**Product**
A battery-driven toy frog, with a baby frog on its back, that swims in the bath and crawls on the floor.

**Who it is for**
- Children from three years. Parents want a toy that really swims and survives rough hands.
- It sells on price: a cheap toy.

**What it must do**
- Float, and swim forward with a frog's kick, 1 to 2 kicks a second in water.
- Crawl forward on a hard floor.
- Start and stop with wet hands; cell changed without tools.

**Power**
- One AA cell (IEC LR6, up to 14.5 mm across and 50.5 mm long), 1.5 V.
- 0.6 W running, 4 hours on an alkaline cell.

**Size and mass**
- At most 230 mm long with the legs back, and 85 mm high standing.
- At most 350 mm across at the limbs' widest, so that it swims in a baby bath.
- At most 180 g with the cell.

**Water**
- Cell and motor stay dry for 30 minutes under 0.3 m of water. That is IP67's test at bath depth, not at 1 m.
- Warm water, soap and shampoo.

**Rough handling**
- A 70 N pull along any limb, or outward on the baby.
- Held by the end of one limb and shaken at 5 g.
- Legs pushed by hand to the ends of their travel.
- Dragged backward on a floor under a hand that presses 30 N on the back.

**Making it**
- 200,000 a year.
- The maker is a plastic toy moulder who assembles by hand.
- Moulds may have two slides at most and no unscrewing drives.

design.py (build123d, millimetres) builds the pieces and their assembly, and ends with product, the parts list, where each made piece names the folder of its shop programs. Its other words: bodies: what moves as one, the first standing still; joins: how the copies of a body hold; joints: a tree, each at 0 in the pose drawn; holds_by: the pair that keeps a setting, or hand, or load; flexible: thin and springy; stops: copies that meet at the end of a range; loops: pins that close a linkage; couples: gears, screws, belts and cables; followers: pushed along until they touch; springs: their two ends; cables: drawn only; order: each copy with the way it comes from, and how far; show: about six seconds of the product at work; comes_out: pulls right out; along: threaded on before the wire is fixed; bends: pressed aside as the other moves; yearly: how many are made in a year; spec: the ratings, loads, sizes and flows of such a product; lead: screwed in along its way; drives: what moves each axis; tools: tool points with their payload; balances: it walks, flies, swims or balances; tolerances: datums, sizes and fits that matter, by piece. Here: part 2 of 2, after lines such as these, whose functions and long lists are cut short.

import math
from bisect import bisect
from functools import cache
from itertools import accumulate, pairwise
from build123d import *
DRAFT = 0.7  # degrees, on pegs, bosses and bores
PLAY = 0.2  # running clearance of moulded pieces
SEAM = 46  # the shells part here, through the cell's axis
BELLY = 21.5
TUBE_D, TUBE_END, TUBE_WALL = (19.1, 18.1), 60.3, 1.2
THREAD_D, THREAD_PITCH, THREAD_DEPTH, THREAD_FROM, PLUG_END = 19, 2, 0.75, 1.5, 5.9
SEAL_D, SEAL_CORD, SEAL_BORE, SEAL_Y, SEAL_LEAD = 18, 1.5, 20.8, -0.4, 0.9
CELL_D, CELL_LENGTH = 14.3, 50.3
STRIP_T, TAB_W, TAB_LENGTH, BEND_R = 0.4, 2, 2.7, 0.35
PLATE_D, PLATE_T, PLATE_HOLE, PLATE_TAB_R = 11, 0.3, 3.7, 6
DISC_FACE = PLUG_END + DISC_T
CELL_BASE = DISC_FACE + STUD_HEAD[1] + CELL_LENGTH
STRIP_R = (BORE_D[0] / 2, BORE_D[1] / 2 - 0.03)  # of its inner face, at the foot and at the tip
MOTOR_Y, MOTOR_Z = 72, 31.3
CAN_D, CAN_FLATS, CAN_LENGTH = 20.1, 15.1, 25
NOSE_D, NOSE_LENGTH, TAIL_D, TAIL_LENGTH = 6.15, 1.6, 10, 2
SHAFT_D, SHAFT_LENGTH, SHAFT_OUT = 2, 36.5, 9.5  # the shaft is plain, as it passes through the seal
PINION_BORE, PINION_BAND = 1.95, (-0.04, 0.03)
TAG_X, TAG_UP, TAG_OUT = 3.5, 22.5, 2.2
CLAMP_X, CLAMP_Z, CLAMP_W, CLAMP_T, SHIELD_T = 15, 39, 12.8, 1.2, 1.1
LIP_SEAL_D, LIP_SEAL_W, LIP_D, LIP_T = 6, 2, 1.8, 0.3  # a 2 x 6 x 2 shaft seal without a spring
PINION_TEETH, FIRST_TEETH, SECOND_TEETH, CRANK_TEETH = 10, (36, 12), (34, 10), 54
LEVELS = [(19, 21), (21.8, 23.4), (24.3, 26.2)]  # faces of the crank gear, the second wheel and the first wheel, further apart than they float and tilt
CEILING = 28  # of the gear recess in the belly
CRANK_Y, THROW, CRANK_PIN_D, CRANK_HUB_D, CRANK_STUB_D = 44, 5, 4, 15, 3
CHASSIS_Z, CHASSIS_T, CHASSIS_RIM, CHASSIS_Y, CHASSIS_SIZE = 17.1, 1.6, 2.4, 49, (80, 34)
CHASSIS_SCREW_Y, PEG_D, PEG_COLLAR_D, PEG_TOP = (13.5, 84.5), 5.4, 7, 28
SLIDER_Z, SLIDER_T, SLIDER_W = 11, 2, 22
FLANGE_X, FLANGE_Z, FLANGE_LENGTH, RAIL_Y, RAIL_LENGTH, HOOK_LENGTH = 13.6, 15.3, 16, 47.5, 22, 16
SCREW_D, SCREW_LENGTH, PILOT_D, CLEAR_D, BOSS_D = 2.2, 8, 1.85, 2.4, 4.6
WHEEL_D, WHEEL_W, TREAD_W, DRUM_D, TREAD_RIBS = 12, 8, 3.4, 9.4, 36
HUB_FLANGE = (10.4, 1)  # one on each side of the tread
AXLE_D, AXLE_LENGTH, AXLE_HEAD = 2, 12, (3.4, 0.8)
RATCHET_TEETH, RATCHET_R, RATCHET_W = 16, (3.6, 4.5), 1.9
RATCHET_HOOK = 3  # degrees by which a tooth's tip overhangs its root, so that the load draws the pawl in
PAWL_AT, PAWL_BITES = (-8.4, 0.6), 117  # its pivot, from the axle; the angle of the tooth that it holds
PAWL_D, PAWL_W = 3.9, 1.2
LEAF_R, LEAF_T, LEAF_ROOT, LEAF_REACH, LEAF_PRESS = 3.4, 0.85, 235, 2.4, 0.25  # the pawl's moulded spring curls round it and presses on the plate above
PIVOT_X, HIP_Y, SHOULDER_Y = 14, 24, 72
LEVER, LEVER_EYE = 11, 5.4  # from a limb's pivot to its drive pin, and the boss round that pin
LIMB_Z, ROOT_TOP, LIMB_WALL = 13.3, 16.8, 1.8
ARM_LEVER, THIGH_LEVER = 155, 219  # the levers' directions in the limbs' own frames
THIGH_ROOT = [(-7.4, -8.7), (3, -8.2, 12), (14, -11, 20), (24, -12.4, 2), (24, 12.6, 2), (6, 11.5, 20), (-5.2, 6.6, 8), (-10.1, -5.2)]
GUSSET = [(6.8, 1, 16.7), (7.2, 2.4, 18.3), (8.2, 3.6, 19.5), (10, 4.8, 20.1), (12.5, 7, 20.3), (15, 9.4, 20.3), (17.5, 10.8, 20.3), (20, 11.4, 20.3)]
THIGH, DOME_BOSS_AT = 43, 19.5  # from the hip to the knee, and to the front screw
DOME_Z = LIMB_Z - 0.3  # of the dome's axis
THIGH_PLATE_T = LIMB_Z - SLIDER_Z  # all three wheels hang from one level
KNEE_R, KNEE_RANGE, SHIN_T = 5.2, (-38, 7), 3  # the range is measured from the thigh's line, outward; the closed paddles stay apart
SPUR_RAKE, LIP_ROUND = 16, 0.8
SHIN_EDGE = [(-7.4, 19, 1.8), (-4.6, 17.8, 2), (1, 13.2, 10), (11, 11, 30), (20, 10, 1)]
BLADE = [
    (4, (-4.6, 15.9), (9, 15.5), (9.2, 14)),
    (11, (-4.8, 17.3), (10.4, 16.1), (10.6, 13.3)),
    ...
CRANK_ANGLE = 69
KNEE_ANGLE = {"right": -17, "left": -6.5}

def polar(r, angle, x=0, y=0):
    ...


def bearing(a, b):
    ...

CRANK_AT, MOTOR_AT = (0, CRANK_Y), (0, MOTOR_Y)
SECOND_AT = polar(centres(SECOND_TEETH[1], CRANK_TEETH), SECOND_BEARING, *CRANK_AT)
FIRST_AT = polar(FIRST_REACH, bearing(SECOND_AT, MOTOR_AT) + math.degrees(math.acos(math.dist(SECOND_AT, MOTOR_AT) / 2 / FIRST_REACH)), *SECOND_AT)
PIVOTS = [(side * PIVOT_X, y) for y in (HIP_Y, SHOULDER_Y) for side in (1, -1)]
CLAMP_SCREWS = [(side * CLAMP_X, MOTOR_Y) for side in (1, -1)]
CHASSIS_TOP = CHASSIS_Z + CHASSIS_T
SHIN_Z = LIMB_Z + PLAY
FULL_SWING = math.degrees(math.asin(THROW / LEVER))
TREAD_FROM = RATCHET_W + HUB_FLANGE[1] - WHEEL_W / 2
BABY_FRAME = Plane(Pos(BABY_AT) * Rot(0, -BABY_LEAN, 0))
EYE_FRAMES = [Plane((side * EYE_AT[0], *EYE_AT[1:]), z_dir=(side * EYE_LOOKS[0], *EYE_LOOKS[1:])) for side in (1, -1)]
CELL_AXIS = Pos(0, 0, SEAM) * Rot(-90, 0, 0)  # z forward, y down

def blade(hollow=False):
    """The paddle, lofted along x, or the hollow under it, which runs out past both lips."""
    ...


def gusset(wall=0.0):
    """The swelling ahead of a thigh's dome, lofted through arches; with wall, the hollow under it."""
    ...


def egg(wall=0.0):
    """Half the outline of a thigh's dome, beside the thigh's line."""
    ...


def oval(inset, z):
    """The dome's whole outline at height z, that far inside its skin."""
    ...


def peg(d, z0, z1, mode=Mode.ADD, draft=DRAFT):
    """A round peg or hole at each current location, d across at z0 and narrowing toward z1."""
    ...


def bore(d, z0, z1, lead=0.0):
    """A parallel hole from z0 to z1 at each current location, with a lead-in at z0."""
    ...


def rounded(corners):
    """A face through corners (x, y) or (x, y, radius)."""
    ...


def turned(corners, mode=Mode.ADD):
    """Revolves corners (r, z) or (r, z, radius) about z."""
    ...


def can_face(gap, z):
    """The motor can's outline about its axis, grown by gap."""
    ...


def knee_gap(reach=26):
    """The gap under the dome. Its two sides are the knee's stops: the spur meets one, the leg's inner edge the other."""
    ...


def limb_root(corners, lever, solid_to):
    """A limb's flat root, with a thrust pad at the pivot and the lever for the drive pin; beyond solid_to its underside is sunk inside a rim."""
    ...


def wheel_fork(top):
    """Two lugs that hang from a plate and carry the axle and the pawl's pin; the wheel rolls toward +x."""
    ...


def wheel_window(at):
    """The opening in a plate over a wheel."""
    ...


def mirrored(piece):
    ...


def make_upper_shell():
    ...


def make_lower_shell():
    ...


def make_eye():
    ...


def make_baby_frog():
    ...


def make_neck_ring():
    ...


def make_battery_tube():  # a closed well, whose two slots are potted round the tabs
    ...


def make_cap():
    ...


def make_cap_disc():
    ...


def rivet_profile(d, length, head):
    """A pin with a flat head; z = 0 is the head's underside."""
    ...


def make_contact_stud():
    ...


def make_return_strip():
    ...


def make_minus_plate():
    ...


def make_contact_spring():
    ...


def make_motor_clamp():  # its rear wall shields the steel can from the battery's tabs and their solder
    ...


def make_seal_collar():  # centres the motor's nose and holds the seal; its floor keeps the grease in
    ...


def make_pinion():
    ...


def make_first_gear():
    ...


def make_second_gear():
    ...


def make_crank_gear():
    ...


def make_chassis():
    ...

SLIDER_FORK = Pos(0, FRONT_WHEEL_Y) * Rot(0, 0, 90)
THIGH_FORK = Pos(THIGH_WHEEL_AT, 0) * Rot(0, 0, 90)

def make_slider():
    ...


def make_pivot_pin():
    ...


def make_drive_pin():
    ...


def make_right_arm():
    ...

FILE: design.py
def make_left_arm():
    return mirrored(make_right_arm())


@cache
def make_right_thigh():
    with BuildPart() as thigh:
        add(limb_root(THIGH_ROOT, THIGH_LEVER, solid_to=GUSSET[3][0]))
        add(gusset())
        add(gusset(LIMB_WALL) - loft([oval(-0.05, LIMB_Z - 1), oval(-0.25, GUSSET[-1][2])], mode=Mode.PRIVATE), mode=Mode.SUBTRACT)  # hollow up to the dome's wall
        add(Pos(0, 0, DOME_Z) * revolve(egg(), Axis.X, 180, mode=Mode.PRIVATE))
        split(bisect_by=Plane.XY.offset(LIMB_Z))
        add(Pos(0, 0, DOME_Z) * revolve(egg(LIMB_WALL), Axis.X, 180, mode=Mode.PRIVATE), mode=Mode.SUBTRACT)
        add(knee_gap(), mode=Mode.SUBTRACT)
        # knee post with its shoulder, the front boss and a rib between them; both locate the plate
        with BuildPart(mode=Mode.PRIVATE) as bosses:
            with Locations((THIGH, 0)):
                peg(BOSS_D + 2.1, ROOT_TOP + 12, ROOT_TOP - 0.1)
                peg(BOSS_D, ROOT_TOP, LIMB_Z)
            with Locations((DOME_BOSS_AT, 0)):
                peg(BOSS_D + 0.3, ROOT_TOP + 12, LIMB_Z)
            with BuildSketch(Plane.XY.offset(ROOT_TOP + 0.2)):
                with Locations(((DOME_BOSS_AT + THIGH) / 2, 0)):
                    Rectangle(THIGH - DOME_BOSS_AT, 1)
            extrude(amount=12, taper=-DRAFT)
            add(Pos(0, 0, DOME_Z) * revolve(egg(LIMB_WALL / 2), Axis.X, 180, mode=Mode.PRIVATE), mode=Mode.INTERSECT)
        add(bosses.part)
        for x, depth in ((THIGH, 7.6), (DOME_BOSS_AT, 9.8)):
            with Locations((x, 0)):
                peg(BOSS_D - 0.6, LIMB_Z, LIMB_Z - 0.5, draft=0)
                peg(PILOT_D, LIMB_Z - 0.5, LIMB_Z + depth, Mode.SUBTRACT)
    return thigh.part


def make_left_thigh():
    return mirrored(make_right_thigh())


@cache
def make_right_thigh_plate():
    under = LIMB_Z - THIGH_PLATE_T
    with BuildPart() as plate:
        extrude(oval(0.5, under), THIGH_PLATE_T, dir=(0, 0, 1))
        add(wheel_window(THIGH_FORK), mode=Mode.SUBTRACT)
        with Locations(THIGH_FORK):
            add(wheel_fork(under))
        with Locations((THIGH, 0), (DOME_BOSS_AT, 0)):
            bore(BOSS_D - 0.5, LIMB_Z, LIMB_Z - 0.5)
            bore(CLEAR_D, under, LIMB_Z)
    return plate.part


def make_left_thigh_plate():
    return mirrored(make_right_thigh_plate())


@cache
def make_right_lower_leg():
    rake = 180 + SPUR_RAKE
    heel = polar(KNEE_R / math.cos(math.radians(270 - rake) / 2), (270 + rake) / 2)
    spur = polar(19, rake - 90, *polar(KNEE_R, rake))
    with BuildPart() as leg:
        root = [(*heel, KNEE_R), (6, -KNEE_R, 8), (13, -3.6), (SHIN_EDGE[-1][0], -2), *SHIN_EDGE[::-1], (*spur, 1.6)]
        extrude(Pos(0, 0, SHIN_Z) * rounded(root), SHIN_T)
        add(blade())
        add(blade(hollow=True), mode=Mode.SUBTRACT)
        bore(BOSS_D + PLAY, SHIN_Z, SHIN_Z + SHIN_T)
    return leg.part


def make_left_lower_leg():
    return mirrored(make_right_lower_leg())


# Wheels, about z; they roll toward +x with +y up


def make_wheel_hub():
    side, drum, (flange, t) = WHEEL_W / 2, DRUM_D / 2, HUB_FLANGE
    first, second = TREAD_FROM - t, TREAD_FROM + TREAD_W
    with BuildPart() as hub:
        rim = [(0, first), (flange / 2, first), (flange / 2, TREAD_FROM), (drum, TREAD_FROM), (drum, second), (flange / 2, second), (flange / 2, second + t, 0.5)]
        turned(rim + [(drum - 1.2, second + t), (drum - 1.25, first + 1.6), (2.2, first + 1.6), (2.1, side), (0, side)])
        face = [(RATCHET_R[1], PAWL_BITES), (RATCHET_R[0], PAWL_BITES - RATCHET_HOOK)]
        ratchet = [polar(r, angle + 360 * k / RATCHET_TEETH) for k in range(RATCHET_TEETH) for r, angle in face]
        extrude(Pos(0, 0, -side) * rounded(ratchet), RATCHET_W)
        bore(AXLE_D + PLAY, -side, side)
    return hub.part


def make_tread():
    with BuildPart() as tread:
        with BuildSketch(Plane.XY.offset(TREAD_FROM)):
            Circle(WHEEL_D / 2)
            Circle(DRUM_D / 2 - 0.25, mode=Mode.SUBTRACT)  # drawn as moulded, not stretched by 5 % over the drum
            with PolarLocations(WHEEL_D / 2 + 0.05, TREAD_RIBS, 180 / TREAD_RIBS):
                Circle(0.3, mode=Mode.SUBTRACT)
        extrude(amount=TREAD_W)
    return tread.part


def make_pawl():
    side, tip = WHEEL_W / 2, (LEAF_REACH, SLIDER_Z - WHEEL_D / 2 - PAWL_AT[1] + LEAF_PRESS - LEAF_T / 2)
    x, y = (u - v for u, v in zip(polar(RATCHET_R[0] + 0.1, PAWL_BITES), PAWL_AT))
    with BuildPart() as pawl:
        with BuildSketch(Plane.XY.offset(-side)):
            # the finger's underside follows a tooth's back, so that the thrust runs inside it to the pivot
            add(rounded([(0.6, -1), (x - 1.9, y - 0.3, 1.5), (x, y), (x - 0.75, y + 0.9, 0.3), (x - 2.3, y + 1, 1), (-0.4, 0.8)]))
            # the spring, drawn as moulded: fitted, the plate bends its tip down
            with BuildLine():
                curl = CenterArc((0, 0), LEAF_R, LEAF_ROOT, 120 - LEAF_ROOT)
                TangentArc(curl @ 1, tip, tangent=curl % 1)
                offset(amount=LEAF_T / 2)
            make_face()
            with Locations(polar(LEAF_R - 0.8, LEAF_ROOT)):
                SlotCenterToCenter(1.6, 1.4, rotation=LEAF_ROOT)
        extrude(amount=PAWL_W)
        peg(PAWL_D, -side, side)
        bore(AXLE_D + 0.15, -side, side)
    return pawl.part


def make_axle():
    with BuildPart() as axle:
        turned(rivet_profile(AXLE_D, AXLE_LENGTH, AXLE_HEAD))
    return axle.part


# Bought parts


def make_motor():
    with BuildPart() as motor:
        extrude(can_face(0, 0), -CAN_LENGTH)
        peg(NOSE_D, 0, NOSE_LENGTH, draft=0)
        peg(TAIL_D, -CAN_LENGTH, -CAN_LENGTH - TAIL_LENGTH, draft=0)
        with Locations((TAG_X, (CAN_FLATS + TAG_OUT) / 2, -TAG_UP), (-TAG_X, (CAN_FLATS + TAG_OUT) / 2, -TAG_UP)):
            Box(1.6, TAG_OUT, 0.4)
        bore(SHAFT_D + 0.05, NOSE_LENGTH, -CAN_LENGTH - TAIL_LENGTH)
    return motor.part


def make_motor_shaft():
    with BuildPart() as shaft:
        turned([(0, SHAFT_OUT), (SHAFT_D / 2 - 0.2, SHAFT_OUT), (SHAFT_D / 2, SHAFT_OUT - 0.2), (SHAFT_D / 2, SHAFT_OUT - SHAFT_LENGTH), (0, SHAFT_OUT - SHAFT_LENGTH)])
    return shaft.part


def make_capacitor():
    with BuildPart() as capacitor:
        with Locations((0, 0, -5)):
            Cylinder(2.4, 2, rotation=(90, 0, 0))
        for side in (1, -1):
            leg = [(side * x, z) for x, z in ((1, -4.2), (TAG_X - 0.25, -1.6), (TAG_X - 0.25, 0), (TAG_X + 0.25, 0), (TAG_X + 0.25, -1.8), (1.4, -4.5))]
            extrude(Plane.XZ * rounded(leg), 0.25, both=True)
    return capacitor.part


def make_cell():
    r, top = CELL_D / 2, CELL_LENGTH - 1.2
    with BuildPart() as cell:
        turned([(0, 0), (r - 0.4, 0), (r, 0.5), (r, top - 0.5), (r - 0.4, top), (2.55, top), (2.55, CELL_LENGTH), (0, CELL_LENGTH)])
    return cell.part


def make_o_ring(inside, cord):
    with BuildPart() as ring:
        Torus((inside + cord) / 2, cord / 2)
    return ring.part


def make_shaft_seal():
    """Its thin lip points down toward the water, and the hollow round the lip is packed with grease; drawn unstretched."""
    r, lip, back = LIP_SEAL_D / 2, LIP_D / 2, LIP_SEAL_W - 0.6
    with BuildPart() as seal:
        case = [(r - 0.7, back), (r - 0.6, 0), (r - 0.2, 0), (r, 0.3), (r, LIP_SEAL_W), (lip + 0.8, LIP_SEAL_W)]
        turned(case + [(lip + 0.5, back), (lip, 0.5), (lip + LIP_T, 0.35), (lip + LIP_T + 0.6, back)])
    return seal.part


def make_screw():
    r = SCREW_D / 2
    with BuildPart() as screw:
        turned([(0, 1.8), (1.4, 1.8), (2.1, 1.05), (2.1, 0), (r, 0), (r, 1.75 - SCREW_LENGTH), (0.2, -SCREW_LENGTH), (0, -SCREW_LENGTH)])
        with Locations((0, 0, 1.8)), PolarLocations(0, 2, angular_range=180):
            Box(2.2, 0.5, 2, mode=Mode.SUBTRACT)
    return screw.part


# Where things stand


def meshed(turn, at, count, other_at, other_count):
    """How far a gear is turned to mesh with one that is turned by turn."""
    line = bearing(at, other_at)
    return line + 180 + 180 / other_count - (turn - line) * count / other_count


STROKE = polar(THROW, CRANK_ANGLE)[1]
SWING = math.degrees(math.asin(STROKE / LEVER))
SECOND_TURN = meshed(CRANK_ANGLE, CRANK_AT, CRANK_TEETH, SECOND_AT, SECOND_TEETH[1])
FIRST_TURN = meshed(SECOND_TURN, SECOND_AT, SECOND_TEETH[0], FIRST_AT, FIRST_TEETH[1])
PINION_TURN = meshed(FIRST_TURN, FIRST_AT, FIRST_TEETH[0], MOTOR_AT, PINION_TEETH)
SIDES = {"right": 1, "left": -1}


def limb_place(side, y, lever):
    return Pos(side * PIVOT_X, y) * Rot(0, 0, 90 + side * (90 - SWING - lever))


slider_at = Pos(0, CRANK_Y + STROKE)
arm_at = {name: limb_place(side, SHOULDER_Y, ARM_LEVER) for name, side in SIDES.items()}
thigh_at = {name: limb_place(side, HIP_Y, THIGH_LEVER) for name, side in SIDES.items()}
knee_at = {name: thigh_at[name] * Pos(THIGH, 0) * Rot(0, 0, side * KNEE_ANGLE[name]) for name, side in SIDES.items()}
drive_pins = [(side * (PIVOT_X - polar(LEVER, SWING)[0]), y + STROKE, LIMB_Z) for y in (HIP_Y, SHOULDER_Y) for side in (1, -1)]
forks = {"front": slider_at * SLIDER_FORK, "right": thigh_at["right"] * THIGH_FORK, "left": thigh_at["left"] * THIGH_FORK * Rot(0, 0, 180)}
wheel_at = {name: fork * Pos(0, 0, WHEEL_D / 2) * Rot(90, 0, 0) for name, fork in forks.items()}
pawl_at = {name: wheel * Pos(PAWL_AT) for name, wheel in wheel_at.items()}
motor_at = Pos(0, MOTOR_Y, MOTOR_Z) * Rot(0, 180, 0)
FLIP = Rot(180, 0, 0)

if __name__ == "__main__":
    eye, screw, axle, pivot_pin, drive_pin = make_eye(), make_screw(), make_axle(), make_pivot_pin(), make_drive_pin()
    wheel_hub, tread, pawl = make_wheel_hub(), make_tread(), make_pawl()
    assembly = Compound(children=[
        make_lower_shell(),  # Lower shell-1
        make_upper_shell(),  # Upper shell-1
        *[frame.location * eye for frame in EYE_FRAMES],  # Eye
        BABY_FRAME.location * make_baby_frog(),  # Baby frog-1
        CELL_AXIS * make_battery_tube(),  # Battery tube-1
        CELL_AXIS * make_neck_ring(),  # Neck ring-1
        CELL_AXIS * make_cap(),  # Cap-1
        CELL_AXIS * Pos(0, 0, SEAL_Y) * make_o_ring(SEAL_D, SEAL_CORD),  # Cap seal-1
        CELL_AXIS * Pos(0, 0, PLUG_END) * make_cap_disc(),  # Cap disc-1
        CELL_AXIS * Pos(0, 0, DISC_FACE) * make_contact_stud(),  # Contact stud-1
        CELL_AXIS * Pos(0, 0, CELL_BASE) * FLIP * make_cell(),  # Cell-1
        CELL_AXIS * Pos(0, 0, CELL_BASE) * make_contact_spring(),  # Contact spring-1
        CELL_AXIS * Pos(0, 0, TUBE_END - PLATE_T) * Rot(0, 0, 180) * make_minus_plate(),  # Minus plate-1
        CELL_AXIS * Pos(0, 0, DISC_FACE) * Rot(0, 0, 90) * make_return_strip(),  # Return strip-1
        motor_at * make_motor(),  # Motor-1
        motor_at * make_motor_shaft(),  # Motor shaft-1
        Pos(0, MOTOR_Y + CAN_FLATS / 2 + 1.3, MOTOR_Z + TAG_UP - 0.2) * make_capacitor(),  # Capacitor-1
        Pos(0, MOTOR_Y, CLAMP_Z) * make_motor_clamp(),  # Motor clamp-1
        Pos(0, MOTOR_Y, CEILING) * make_seal_collar(),  # Seal collar-1
        Pos(0, MOTOR_Y, MOTOR_Z - NOSE_LENGTH - LIP_SEAL_W) * make_shaft_seal(),  # Shaft seal-1
        Pos(MOTOR_AT) * Rot(0, 0, PINION_TURN) * make_pinion(),  # Pinion-1
        Pos(FIRST_AT) * Rot(0, 0, FIRST_TURN) * make_first_gear(),  # First gear-1
        Pos(SECOND_AT) * Rot(0, 0, SECOND_TURN) * make_second_gear(),  # Second gear-1
        Pos(CRANK_AT) * Rot(0, 0, CRANK_ANGLE) * make_crank_gear(),  # Crank gear-1
        make_chassis(),  # Chassis-1
        slider_at * make_slider(),  # Slider-1
        arm_at["right"] * make_right_arm(),  # Right arm-1
        arm_at["left"] * make_left_arm(),  # Left arm-1
        thigh_at["right"] * make_right_thigh(),  # Right thigh-1
        thigh_at["left"] * make_left_thigh(),  # Left thigh-1
        thigh_at["right"] * make_right_thigh_plate(),  # Right thigh plate-1
        thigh_at["left"] * make_left_thigh_plate(),  # Left thigh plate-1
        knee_at["right"] * make_right_lower_leg(),  # Right lower leg-1
        knee_at["left"] * make_left_lower_leg(),  # Left lower leg-1
        *[Pos(x, y, CHASSIS_Z) * pivot_pin for x, y in PIVOTS],  # Pivot pin
        *[Pos(at) * drive_pin for at in drive_pins],  # Drive pin
        *[at * wheel_hub for at in wheel_at.values()],  # Wheel hub
        *[at * tread for at in wheel_at.values()],  # Tread
        *[at * pawl for at in pawl_at.values()],  # Pawl
        *[at * Pos(0, 0, AXLE_LENGTH / 2 + 0.08) * axle for at in (*wheel_at.values(), *pawl_at.values())],  # Axle
        *[Pos(x, y, CLAMP_Z + CLAMP_T) * screw for x, y in CLAMP_SCREWS],  # Screw
        *[Pos(0, y, BELLY) * FLIP * screw for y in CHASSIS_SCREW_Y],  # Screw
        *[at * Pos(x, 0, LIMB_Z - THIGH_PLATE_T) * FLIP * screw for at in thigh_at.values() for x in (DOME_BOSS_AT, THIGH)],  # Screw
    ])

GREEN = "#2fc866 plastic"
MOULDED = {
    "ABS": ["Lower shell", "Upper shell", "Eye", "Baby frog", "Battery tube", "Neck ring", "Cap", "Motor clamp", "Seal collar", "Chassis", "Slider", "Wheel hub"]
    + [f"{side} {part}" for side in ("Right", "Left") for part in ("arm", "thigh", "thigh plate", "lower leg")],
    "acetal (POM)": ["Pinion", "First gear", "Second gear", "Crank gear", "Pawl"],
    "TPE": ["Tread"],
}
COLOURS = {"Eye": "white", "Wheel hub": "yellow", "Tread": "blue", "Seal collar": "blue"} | dict.fromkeys(MOULDED["acetal (POM)"], "white")
MOTOR = "130-size brushed DC motor 1.5 V 0.4 A, 5200 rpm at 0.5 mN m, plain 2 mm shaft"
RATIO = FIRST_TEETH[0] / PINION_TEETH * SECOND_TEETH[0] / FIRST_TEETH[1] * CRANK_TEETH / SECOND_TEETH[1]
UP, DOWN, AHEAD, BEHIND = [0, 0, 1], [0, 0, -1], [0, 1, 0], [0, -1, 0]
WHEELS = {"front": (1, "slider"), "right": (2, "right thigh"), "left": (3, "left thigh")}
FORKS = ("Slider", "Right thigh plate", "Left thigh plate")
PAWL_LIFT = 12  # degrees; a tooth lifts a pawl by 6.5
TAG_AT = (MOTOR_Y + CAN_FLATS / 2 + TAG_OUT - 0.3, MOTOR_Z + TAG_UP)
TAB_Y = TUBE_END + TAB_LENGTH - 0.6


def made(name, material, finish):
    return {"folder": name.lower().replace(" ", "_"), "material": material, "finish": finish}


def along(place, axis=(0, 0, 1)):
    """The direction of one of a placed piece's axes."""
    return list((place * Pos(axis)).position - place.position)


def hinge(name, on, at, axis=UP, **more):
    return {"name": name, "type": "hinge", "on": on, "moves": more.pop("moves", name), "at": list(at), "axis": axis, **more}


def swing(side):
    return sorted(side * (SWING + way * FULL_SWING) for way in (1, -1))


def knee(name):
    return [limit - KNEE_ANGLE[name] for limit in KNEE_RANGE]


def put(*copies, way=None, travel=20):
    return {"put": list(copies)} | ({"from": way, "travel": travel} if way else {})


def wheel_steps(name):
    k = WHEELS[name][0]
    return [
        {"group": f"{name} wheel", "steps": [put(f"Wheel hub-{k}"), put(f"Tread-{k}", way=along(wheel_at[name]))]},
        put(f"@{name} wheel", way=DOWN),
        put(f"Axle-{k}", way=along(wheel_at[name])),
        put(f"Pawl-{k}", way=along(wheel_at[name], (-1, 0, 0))),
        put(f"Axle-{k + 3}", way=along(wheel_at[name])),
    ]


def leg_group(name, screw):
    side = name.capitalize()
    plate = {"group": f"{name} plate", "steps": [put(f"{side} thigh plate-1"), *wheel_steps(name)]}
    steps = [put(f"{side} thigh-1"), put(f"{side} lower leg-1", way=DOWN, travel=30), plate, put(f"@{name} plate", way=DOWN), put(f"Screw-{screw}", f"Screw-{screw + 1}", way=DOWN)]
    return {"group": f"{name} leg", "steps": steps}


def stroke(count, kick):
    end, rolled = 360 * count + 180 * kick + 270 - CRANK_ANGLE, {"front wheel": 190 * (count + kick), "right wheel": 280 * (count + 1), "left wheel": 280 * (count + 1)}
    knees = {f"{name} knee": knee(name)[kick] for name in SIDES}
    return [{"move": {"crank": end - 100, **knees}, "seconds": 0.4, "steady": True}, {"move": {"crank": end, **rolled}, "seconds": 0.5, "steady": True}]


product = {
    "name": "Swimming and crawling frog",
    "yearly": 200000,
    "pieces": {name: made(name, material, f"{COLOURS[name]} plastic" if name in COLOURS else GREEN) for material, names in MOULDED.items() for name in names}
    | {
        "Pawl": made("Pawl", "acetal (POM)", "white plastic") | {"flexible": True},
        "Cap disc": made("Cap disc", "brass C260", "nickel"),
        "Contact stud": made("Contact stud", "brass C260", "nickel"),
        "Return strip": made("Return strip", "brass C260", "nickel"),
        "Minus plate": made("Minus plate", "brass C260", "nickel"),
        "Contact spring": made("Contact spring", "spring steel", "nickel"),
        "Pivot pin": made("Pivot pin", "stainless steel 304", "stainless steel"),
        "Drive pin": made("Drive pin", "stainless steel 304", "stainless steel"),
        "Axle": made("Axle", "stainless steel 304", "stainless steel"),
        "Motor": {"bought": MOTOR, "material": "steel", "finish": "zinc steel", "grams": 16.5},
        "Motor shaft": {"bought": MOTOR, "material": "stainless steel 420", "finish": "stainless steel", "grams": 0.9},
        "Capacitor": {"bought": "ceramic disc capacitor 100 nF 50 V", "material": "ceramic", "finish": "#c8782d paint", "grams": 0.2},
        "Cell": {"bought": "CELL AA", "grams": 23},
        "Cap seal": {"bought": f"ORING {SEAL_D}x{SEAL_CORD}", "material": "rubber NBR"},
        # The lip presses with 0.45 N: it drags 0.07 mN m in grease, 0.2 washed out and 0.45 dry, against the motor's 1.8 at a start.
        "Shaft seal": {"bought": f"rotary lip seal {SHAFT_D} x {LIP_SEAL_D} x {LIP_SEAL_W}, springless, NBR 70, packed with silicone grease", "material": "rubber NBR", "finish": "black rubber", "grams": 0.04},
        "Screw": {"bought": f"TAPPING {SCREW_D}x{SCREW_LENGTH}", "material": "stainless steel 304", "finish": "stainless steel"},
    },
    "bodies": {
        "body": ["Lower shell-1"],
        "cap": ["Cap-1", "Cap seal-1", "Cap disc-1", "Contact stud-1"],
        "rotor": ["Motor shaft-1", "Pinion-1"],
        "first gear": ["First gear-1"],
        "second gear": ["Second gear-1"],
        "crank": ["Crank gear-1"],
        "slider": ["Slider-1", "Axle-1", "Axle-4"],
        "right arm": ["Right arm-1", "Drive pin-3"],
        "left arm": ["Left arm-1", "Drive pin-4"],
        "right thigh": ["Right thigh-1", "Right thigh plate-1", "Drive pin-1", "Axle-2", "Axle-5", "Screw-5", "Screw-6"],
        "left thigh": ["Left thigh-1", "Left thigh plate-1", "Drive pin-2", "Axle-3", "Axle-6", "Screw-7", "Screw-8"],
        "right lower leg": ["Right lower leg-1"],
        "left lower leg": ["Left lower leg-1"],
        **{f"{name} wheel": [f"Wheel hub-{k}", f"Tread-{k}"] for name, (k, _) in WHEELS.items()},
        **{f"{name} pawl": [f"Pawl-{k}"] for name, (k, _) in WHEELS.items()},
    },
    "joins": [
        ["Upper shell-1", "Lower shell-1", "glue"],
        *[["Neck ring-1", copy, "glue"] for copy in ("Battery tube-1", "Lower shell-1", "Upper shell-1")],
        *[[copy, "Upper shell-1", "glue"] for copy in ("Eye-1", "Eye-2", "Baby frog-1")],
        # both tabs are potted in their slots, so the strip can't follow the cap back
        *[[copy, "Battery tube-1", "glue"] for copy in ("Return strip-1", "Minus plate-1")],
        ["Contact spring-1", "Minus plate-1", "solder"],
        ["Contact stud-1", "Cap-1", "press"],
        ["Capacitor-1", "Motor-1", "solder"],
        ["Seal collar-1", "Lower shell-1", "glue"],
        ["Shaft seal-1", "Seal collar-1", "press"],
        ["Pinion-1", "Motor shaft-1", "press"],
        *[[f"Pivot pin-{k}", "Chassis-1", "press"] for k in (1, 2, 3, 4)],
        *[[f"Drive pin-{k}", f"{limb}-1", "press"] for k, limb in enumerate(("Right thigh", "Left thigh", "Right arm", "Left arm"), 1)],
        *[[f"Axle-{k + pawl}", f"{fork}-1", "press"] for k, fork in enumerate(FORKS, 1) for pawl in (0, 3)],
        *[[f"Tread-{k}", f"Wheel hub-{k}", "press"] for k in (1, 2, 3)],
    ],
    "joints": [
        hinge("crank", "body", (*CRANK_AT, CHASSIS_TOP)),
        hinge("second gear", "body", (*SECOND_AT, LEVELS[1][0])),
        hinge("first gear", "body", (*FIRST_AT, LEVELS[2][0])),
        hinge("rotor", "body", (*MOTOR_AT, MOTOR_Z)),
        {"name": "slider", "type": "slide", "on": "body", "moves": "slider", "at": [0, CRANK_Y + STROKE, FLANGE_Z], "axis": AHEAD, "range": [-THROW - STROKE, THROW - STROKE]},
        *[hinge(f"{name} shoulder", "body", (side * PIVOT_X, SHOULDER_Y, ROOT_TOP - 1), moves=f"{name} arm", range=swing(side)) for name, side in SIDES.items()],
        *[hinge(f"{name} hip", "body", (side * PIVOT_X, HIP_Y, ROOT_TOP - 1), moves=f"{name} thigh", range=swing(side)) for name, side in SIDES.items()],
        *[hinge(f"{name} knee", f"{name} thigh", knee_at[name].position + (0, 0, SHIN_Z + 1), [0, 0, side], moves=f"{name} lower leg", range=knee(name), holds_by="load") for name, side in SIDES.items()],
        # the wheels turn forward only: their pawls block the other way
        *[hinge(f"{name} wheel", on, wheel_at[name].position, along(wheel_at[name], (0, 0, -1))) for name, (_, on) in WHEELS.items()],
        *[hinge(f"{name} pawl", on, pawl_at[name].position, along(pawl_at[name]), range=[-1, PAWL_LIFT]) for name, (_, on) in WHEELS.items()],
        # The cap is the switch: home is on, a quarter turn back is off, and it seals for over three quarters of a turn.
        {"name": "cap", "type": "screw", "on": "body", "moves": "cap", "at": [0, 0, SEAM], "axis": AHEAD, "pitch": THREAD_PITCH, "range": [-1080, 0], "comes_out": True, "holds_by": ["Cap seal-1", "Neck ring-1"]},
    ],
    "stops": [
        {"joint": "cap", "at": 0, "between": ["Cap disc-1", "Return strip-1"]},
        *[{"joint": f"{name} knee", "at": at, "between": [f"{name.capitalize()} lower leg-1", f"{name.capitalize()} thigh-1"]} for name in SIDES for at in knee(name)],
        *[{"joint": f"{name} hip", "at": at, "between": [f"{name.capitalize()} thigh-1", "Chassis-1"]} for name, side in SIDES.items() for at in swing(side)],
    ],
    "couples": [
        {"follows": "second gear", "drive": "crank", "ratio": -CRANK_TEETH / SECOND_TEETH[1], "between": ["Second gear-1", "Crank gear-1"]},
        {"follows": "first gear", "drive": "second gear", "ratio": -SECOND_TEETH[0] / FIRST_TEETH[1], "between": ["First gear-1", "Second gear-1"]},
        {"follows": "rotor", "drive": "first gear", "ratio": -FIRST_TEETH[0] / PINION_TEETH, "between": ["Pinion-1", "First gear-1"]},
    ],
    "loops": [
        {"between": ["slider", "crank"], "type": "slot", "at": [*polar(THROW, CRANK_ANGLE, *CRANK_AT), SLIDER_Z + 1], "axis": UP, "along": [1, 0, 0]},
        *[{"between": ["slider", limb], "type": "slot", "at": [x, y, SLIDER_Z + 1], "axis": UP, "along": [1, 0, 0]} for limb, (x, y, _) in zip(("right thigh", "left thigh", "right arm", "left arm"), drive_pins)],
    ],
    "followers": [{"joint": f"{name} pawl", "between": [f"Pawl-{k}", f"Wheel hub-{k}"], "toward": -1} for name, (k, _) in WHEELS.items()],
    "bends": [[f"Pawl-{k}", f"{fork}-1"] for k, fork in enumerate(FORKS, 1)],
    "springs": [{"copy": "Contact spring-1", "from": ["body", [0, TUBE_END - PLATE_T, SEAM]], "to": ["body", [0, CELL_BASE, SEAM]]}],
    # 0.5 mN m running and 1.8 mN m stalled at the motor, through 55 to 1; gears and shaft seal leave 65 %
    "drives": [{"joint": "crank", "by": ["Motor-1", "Motor shaft-1"], "rated": round(0.0005 * RATIO * 0.65, 3), "peak": round(0.0018 * RATIO * 0.65, 3), "speed": round(5200 * 6 / RATIO), "brake": False}],
    "tools": [{"on": f"{name.capitalize()} lower leg-1", "at": list((at * Pos(BLADE[-1][0], 0, BLADE[-1][2][1])).position), "payload_kg": 0} for name, at in knee_at.items()],
    "balances": True,  # it swims; on a floor it stands on its three wheels
    # One rail: an alkaline AA cell, 1.5 V, 0.4 A running. Winding and cell limit a stall to 1.2 A; no fuse, board, sensor or brake.
    # Plus: cell, contact stud, cap disc (the switch, which also stops the drive), return strip, red 28 AWG lead, motor.
    # Minus: motor, black 28 AWG lead, minus plate, contact spring, cell. The capacitor bridges the motor's tags.
    "cables": [
        {"d": 0.9, "finish": "red plastic", "through": [
            ["body", [0, TAB_Y, SEAM + STRIP_R[1] + STRIP_T], [1, 0, 0]],
            ["body", [10, TAB_Y - 0.2, SEAM + 6.5], [1, 0, -0.2]],
            ["body", [15, MOTOR_Y - 4, SEAM + 4], AHEAD],
            ["body", [10.5, TAG_AT[0] - 1, SEAM + 5.5], [-1, 0.6, 0.4]],
            ["body", [TAG_X + 0.8, *TAG_AT], [-1, 0, 0.2]],
        ]},
        {"d": 0.9, "finish": "black plastic", "through": [
            ["body", [-PLATE_TAB_R - PLATE_T, TAB_Y, SEAM], [-1, 0, 0]],
            ["body", [-10, TAB_Y - 0.2, SEAM], [-1, 0, 0]],
            ["body", [-15, MOTOR_Y - 4, SEAM + 2], AHEAD],
            ["body", [-10.5, TAG_AT[0] - 1, SEAM + 5.5], [1, 0.6, 0.4]],
            ["body", [-TAG_X - 0.8, *TAG_AT], [1, 0, 0.2]],
        ]},
    ],
    "order": [
        put("Chassis-1"),
        {"group": "slider", "steps": [put("Slider-1"), *wheel_steps("front")]},
        put("@slider", way=AHEAD, travel=70),
        *[put(f"{name.capitalize()} arm-1", way=[side, 0, 0], travel=25) for name, side in SIDES.items()],
        leg_group("right", 5),
        put("@right leg", way=[1, -0.3, 0], travel=25),
        leg_group("left", 7),
        put("@left leg", way=[-1, -0.3, 0], travel=25),
        put(*(f"Pivot pin-{k}" for k in (1, 2, 3, 4)), way=DOWN),
        put(*(f"Drive pin-{k}" for k in (1, 2, 3, 4)), way=DOWN),
        put("Crank gear-1", way=UP),
        put("Second gear-1", way=UP),
        put("First gear-1", way=UP),
        {"group": "sealed body", "steps": [
            put("Lower shell-1"),
            put("Seal collar-1", way=DOWN),
            put("Shaft seal-1", way=UP, travel=25),
            {"group": "motor", "steps": [put("Motor-1", "Motor shaft-1"), put("Capacitor-1", way=AHEAD)]},
            put("@motor", way=UP, travel=30),
            put("Motor clamp-1", way=UP, travel=25),
            put("Screw-1", "Screw-2", way=UP, travel=30),
            put("Pinion-1", way=DOWN),
            {"group": "minus contact", "steps": [put("Minus plate-1"), put("Contact spring-1", way=BEHIND)]},
            # both tabs are potted and take their leads before the tube is laid in
            {"group": "tube", "steps": [put("Battery tube-1"), put("@minus contact", way=BEHIND, travel=70), put("Return strip-1", way=BEHIND, travel=70), put("Neck ring-1", way=BEHIND)]},
            put("@tube", way=UP, travel=30),
            {"group": "back", "steps": [put("Upper shell-1"), *(put(f"Eye-{k}", way=list(frame.z_dir)) for k, frame in enumerate(EYE_FRAMES, 1)), put("Baby frog-1", way=list(BABY_FRAME.z_dir))]},
            put("@back", way=UP, travel=25),
        ]},
        put("@sealed body", way=UP),
        put("Screw-3", "Screw-4", way=DOWN, travel=25),
        put("Cell-1", way=BEHIND, travel=65),
        {"group": "cap", "steps": [put("Cap-1"), put("Cap seal-1", way=AHEAD), put("Cap disc-1", way=AHEAD), put("Contact stud-1", way=AHEAD)]},
        put("@cap", way=BEHIND, travel=12) | {"lead": THREAD_PITCH, "at": [0, 0, SEAM]},
    ],
    "show": [
        {"move": {"cap": -90}, "seconds": 0.3},
        {"move": {"cap": 0}, "seconds": 0.3},
        {"move": {"crank": 90 - CRANK_ANGLE, **{f"{name} knee": knee(name)[1] for name in SIDES}}, "seconds": 0.3, "steady": True},
        *[move for count in range(3) for kick in (0, 1) for move in stroke(count, kick)],
    ],
    "tolerances": {"Pinion": {"features": [{"at": [PINION_BORE / 2, 0, LEVELS[2][0]], "size": list(PINION_BAND)}]}},
    # The mass is an estimate, with the cell and without packaging.
    "spec": {
        "grams": 153,
        "size": [None, 203, None],
        "volts": 1.5,
        "watts": 0.6,
        "run_hours": 4,
        "ip": 67,  # meant for 30 minutes at 0.3 m, not 1 m, and only for the body: the gears run wet
        "work": [{"drive": "crank", "by": "motor", "out": "slider", "travel": 2 * THROW, "newtons": 3, "rated": 18}],
        # A child's pull of 70 N along a limb or on the baby, and across a limb the frog's own weight shaken at 5 g.
        # The limbs are not rated for 70 N across: they bend at their roots first. All of these last only seconds
        "loads": [
            *[{"on": copy, "newtons": 70, "way": way} for copy, way in (("Baby frog-1", list(BABY_FRAME.z_dir)), ("Right arm-1", along(arm_at["right"], (1, 0, 0))), ("Right lower leg-1", along(knee_at["right"], (1, 0, 0))))],
            *[{"on": copy, "newtons": 7.5, "way": UP} for copy in ("Left arm-1", "Left lower leg-1")],
        ],
    },
}
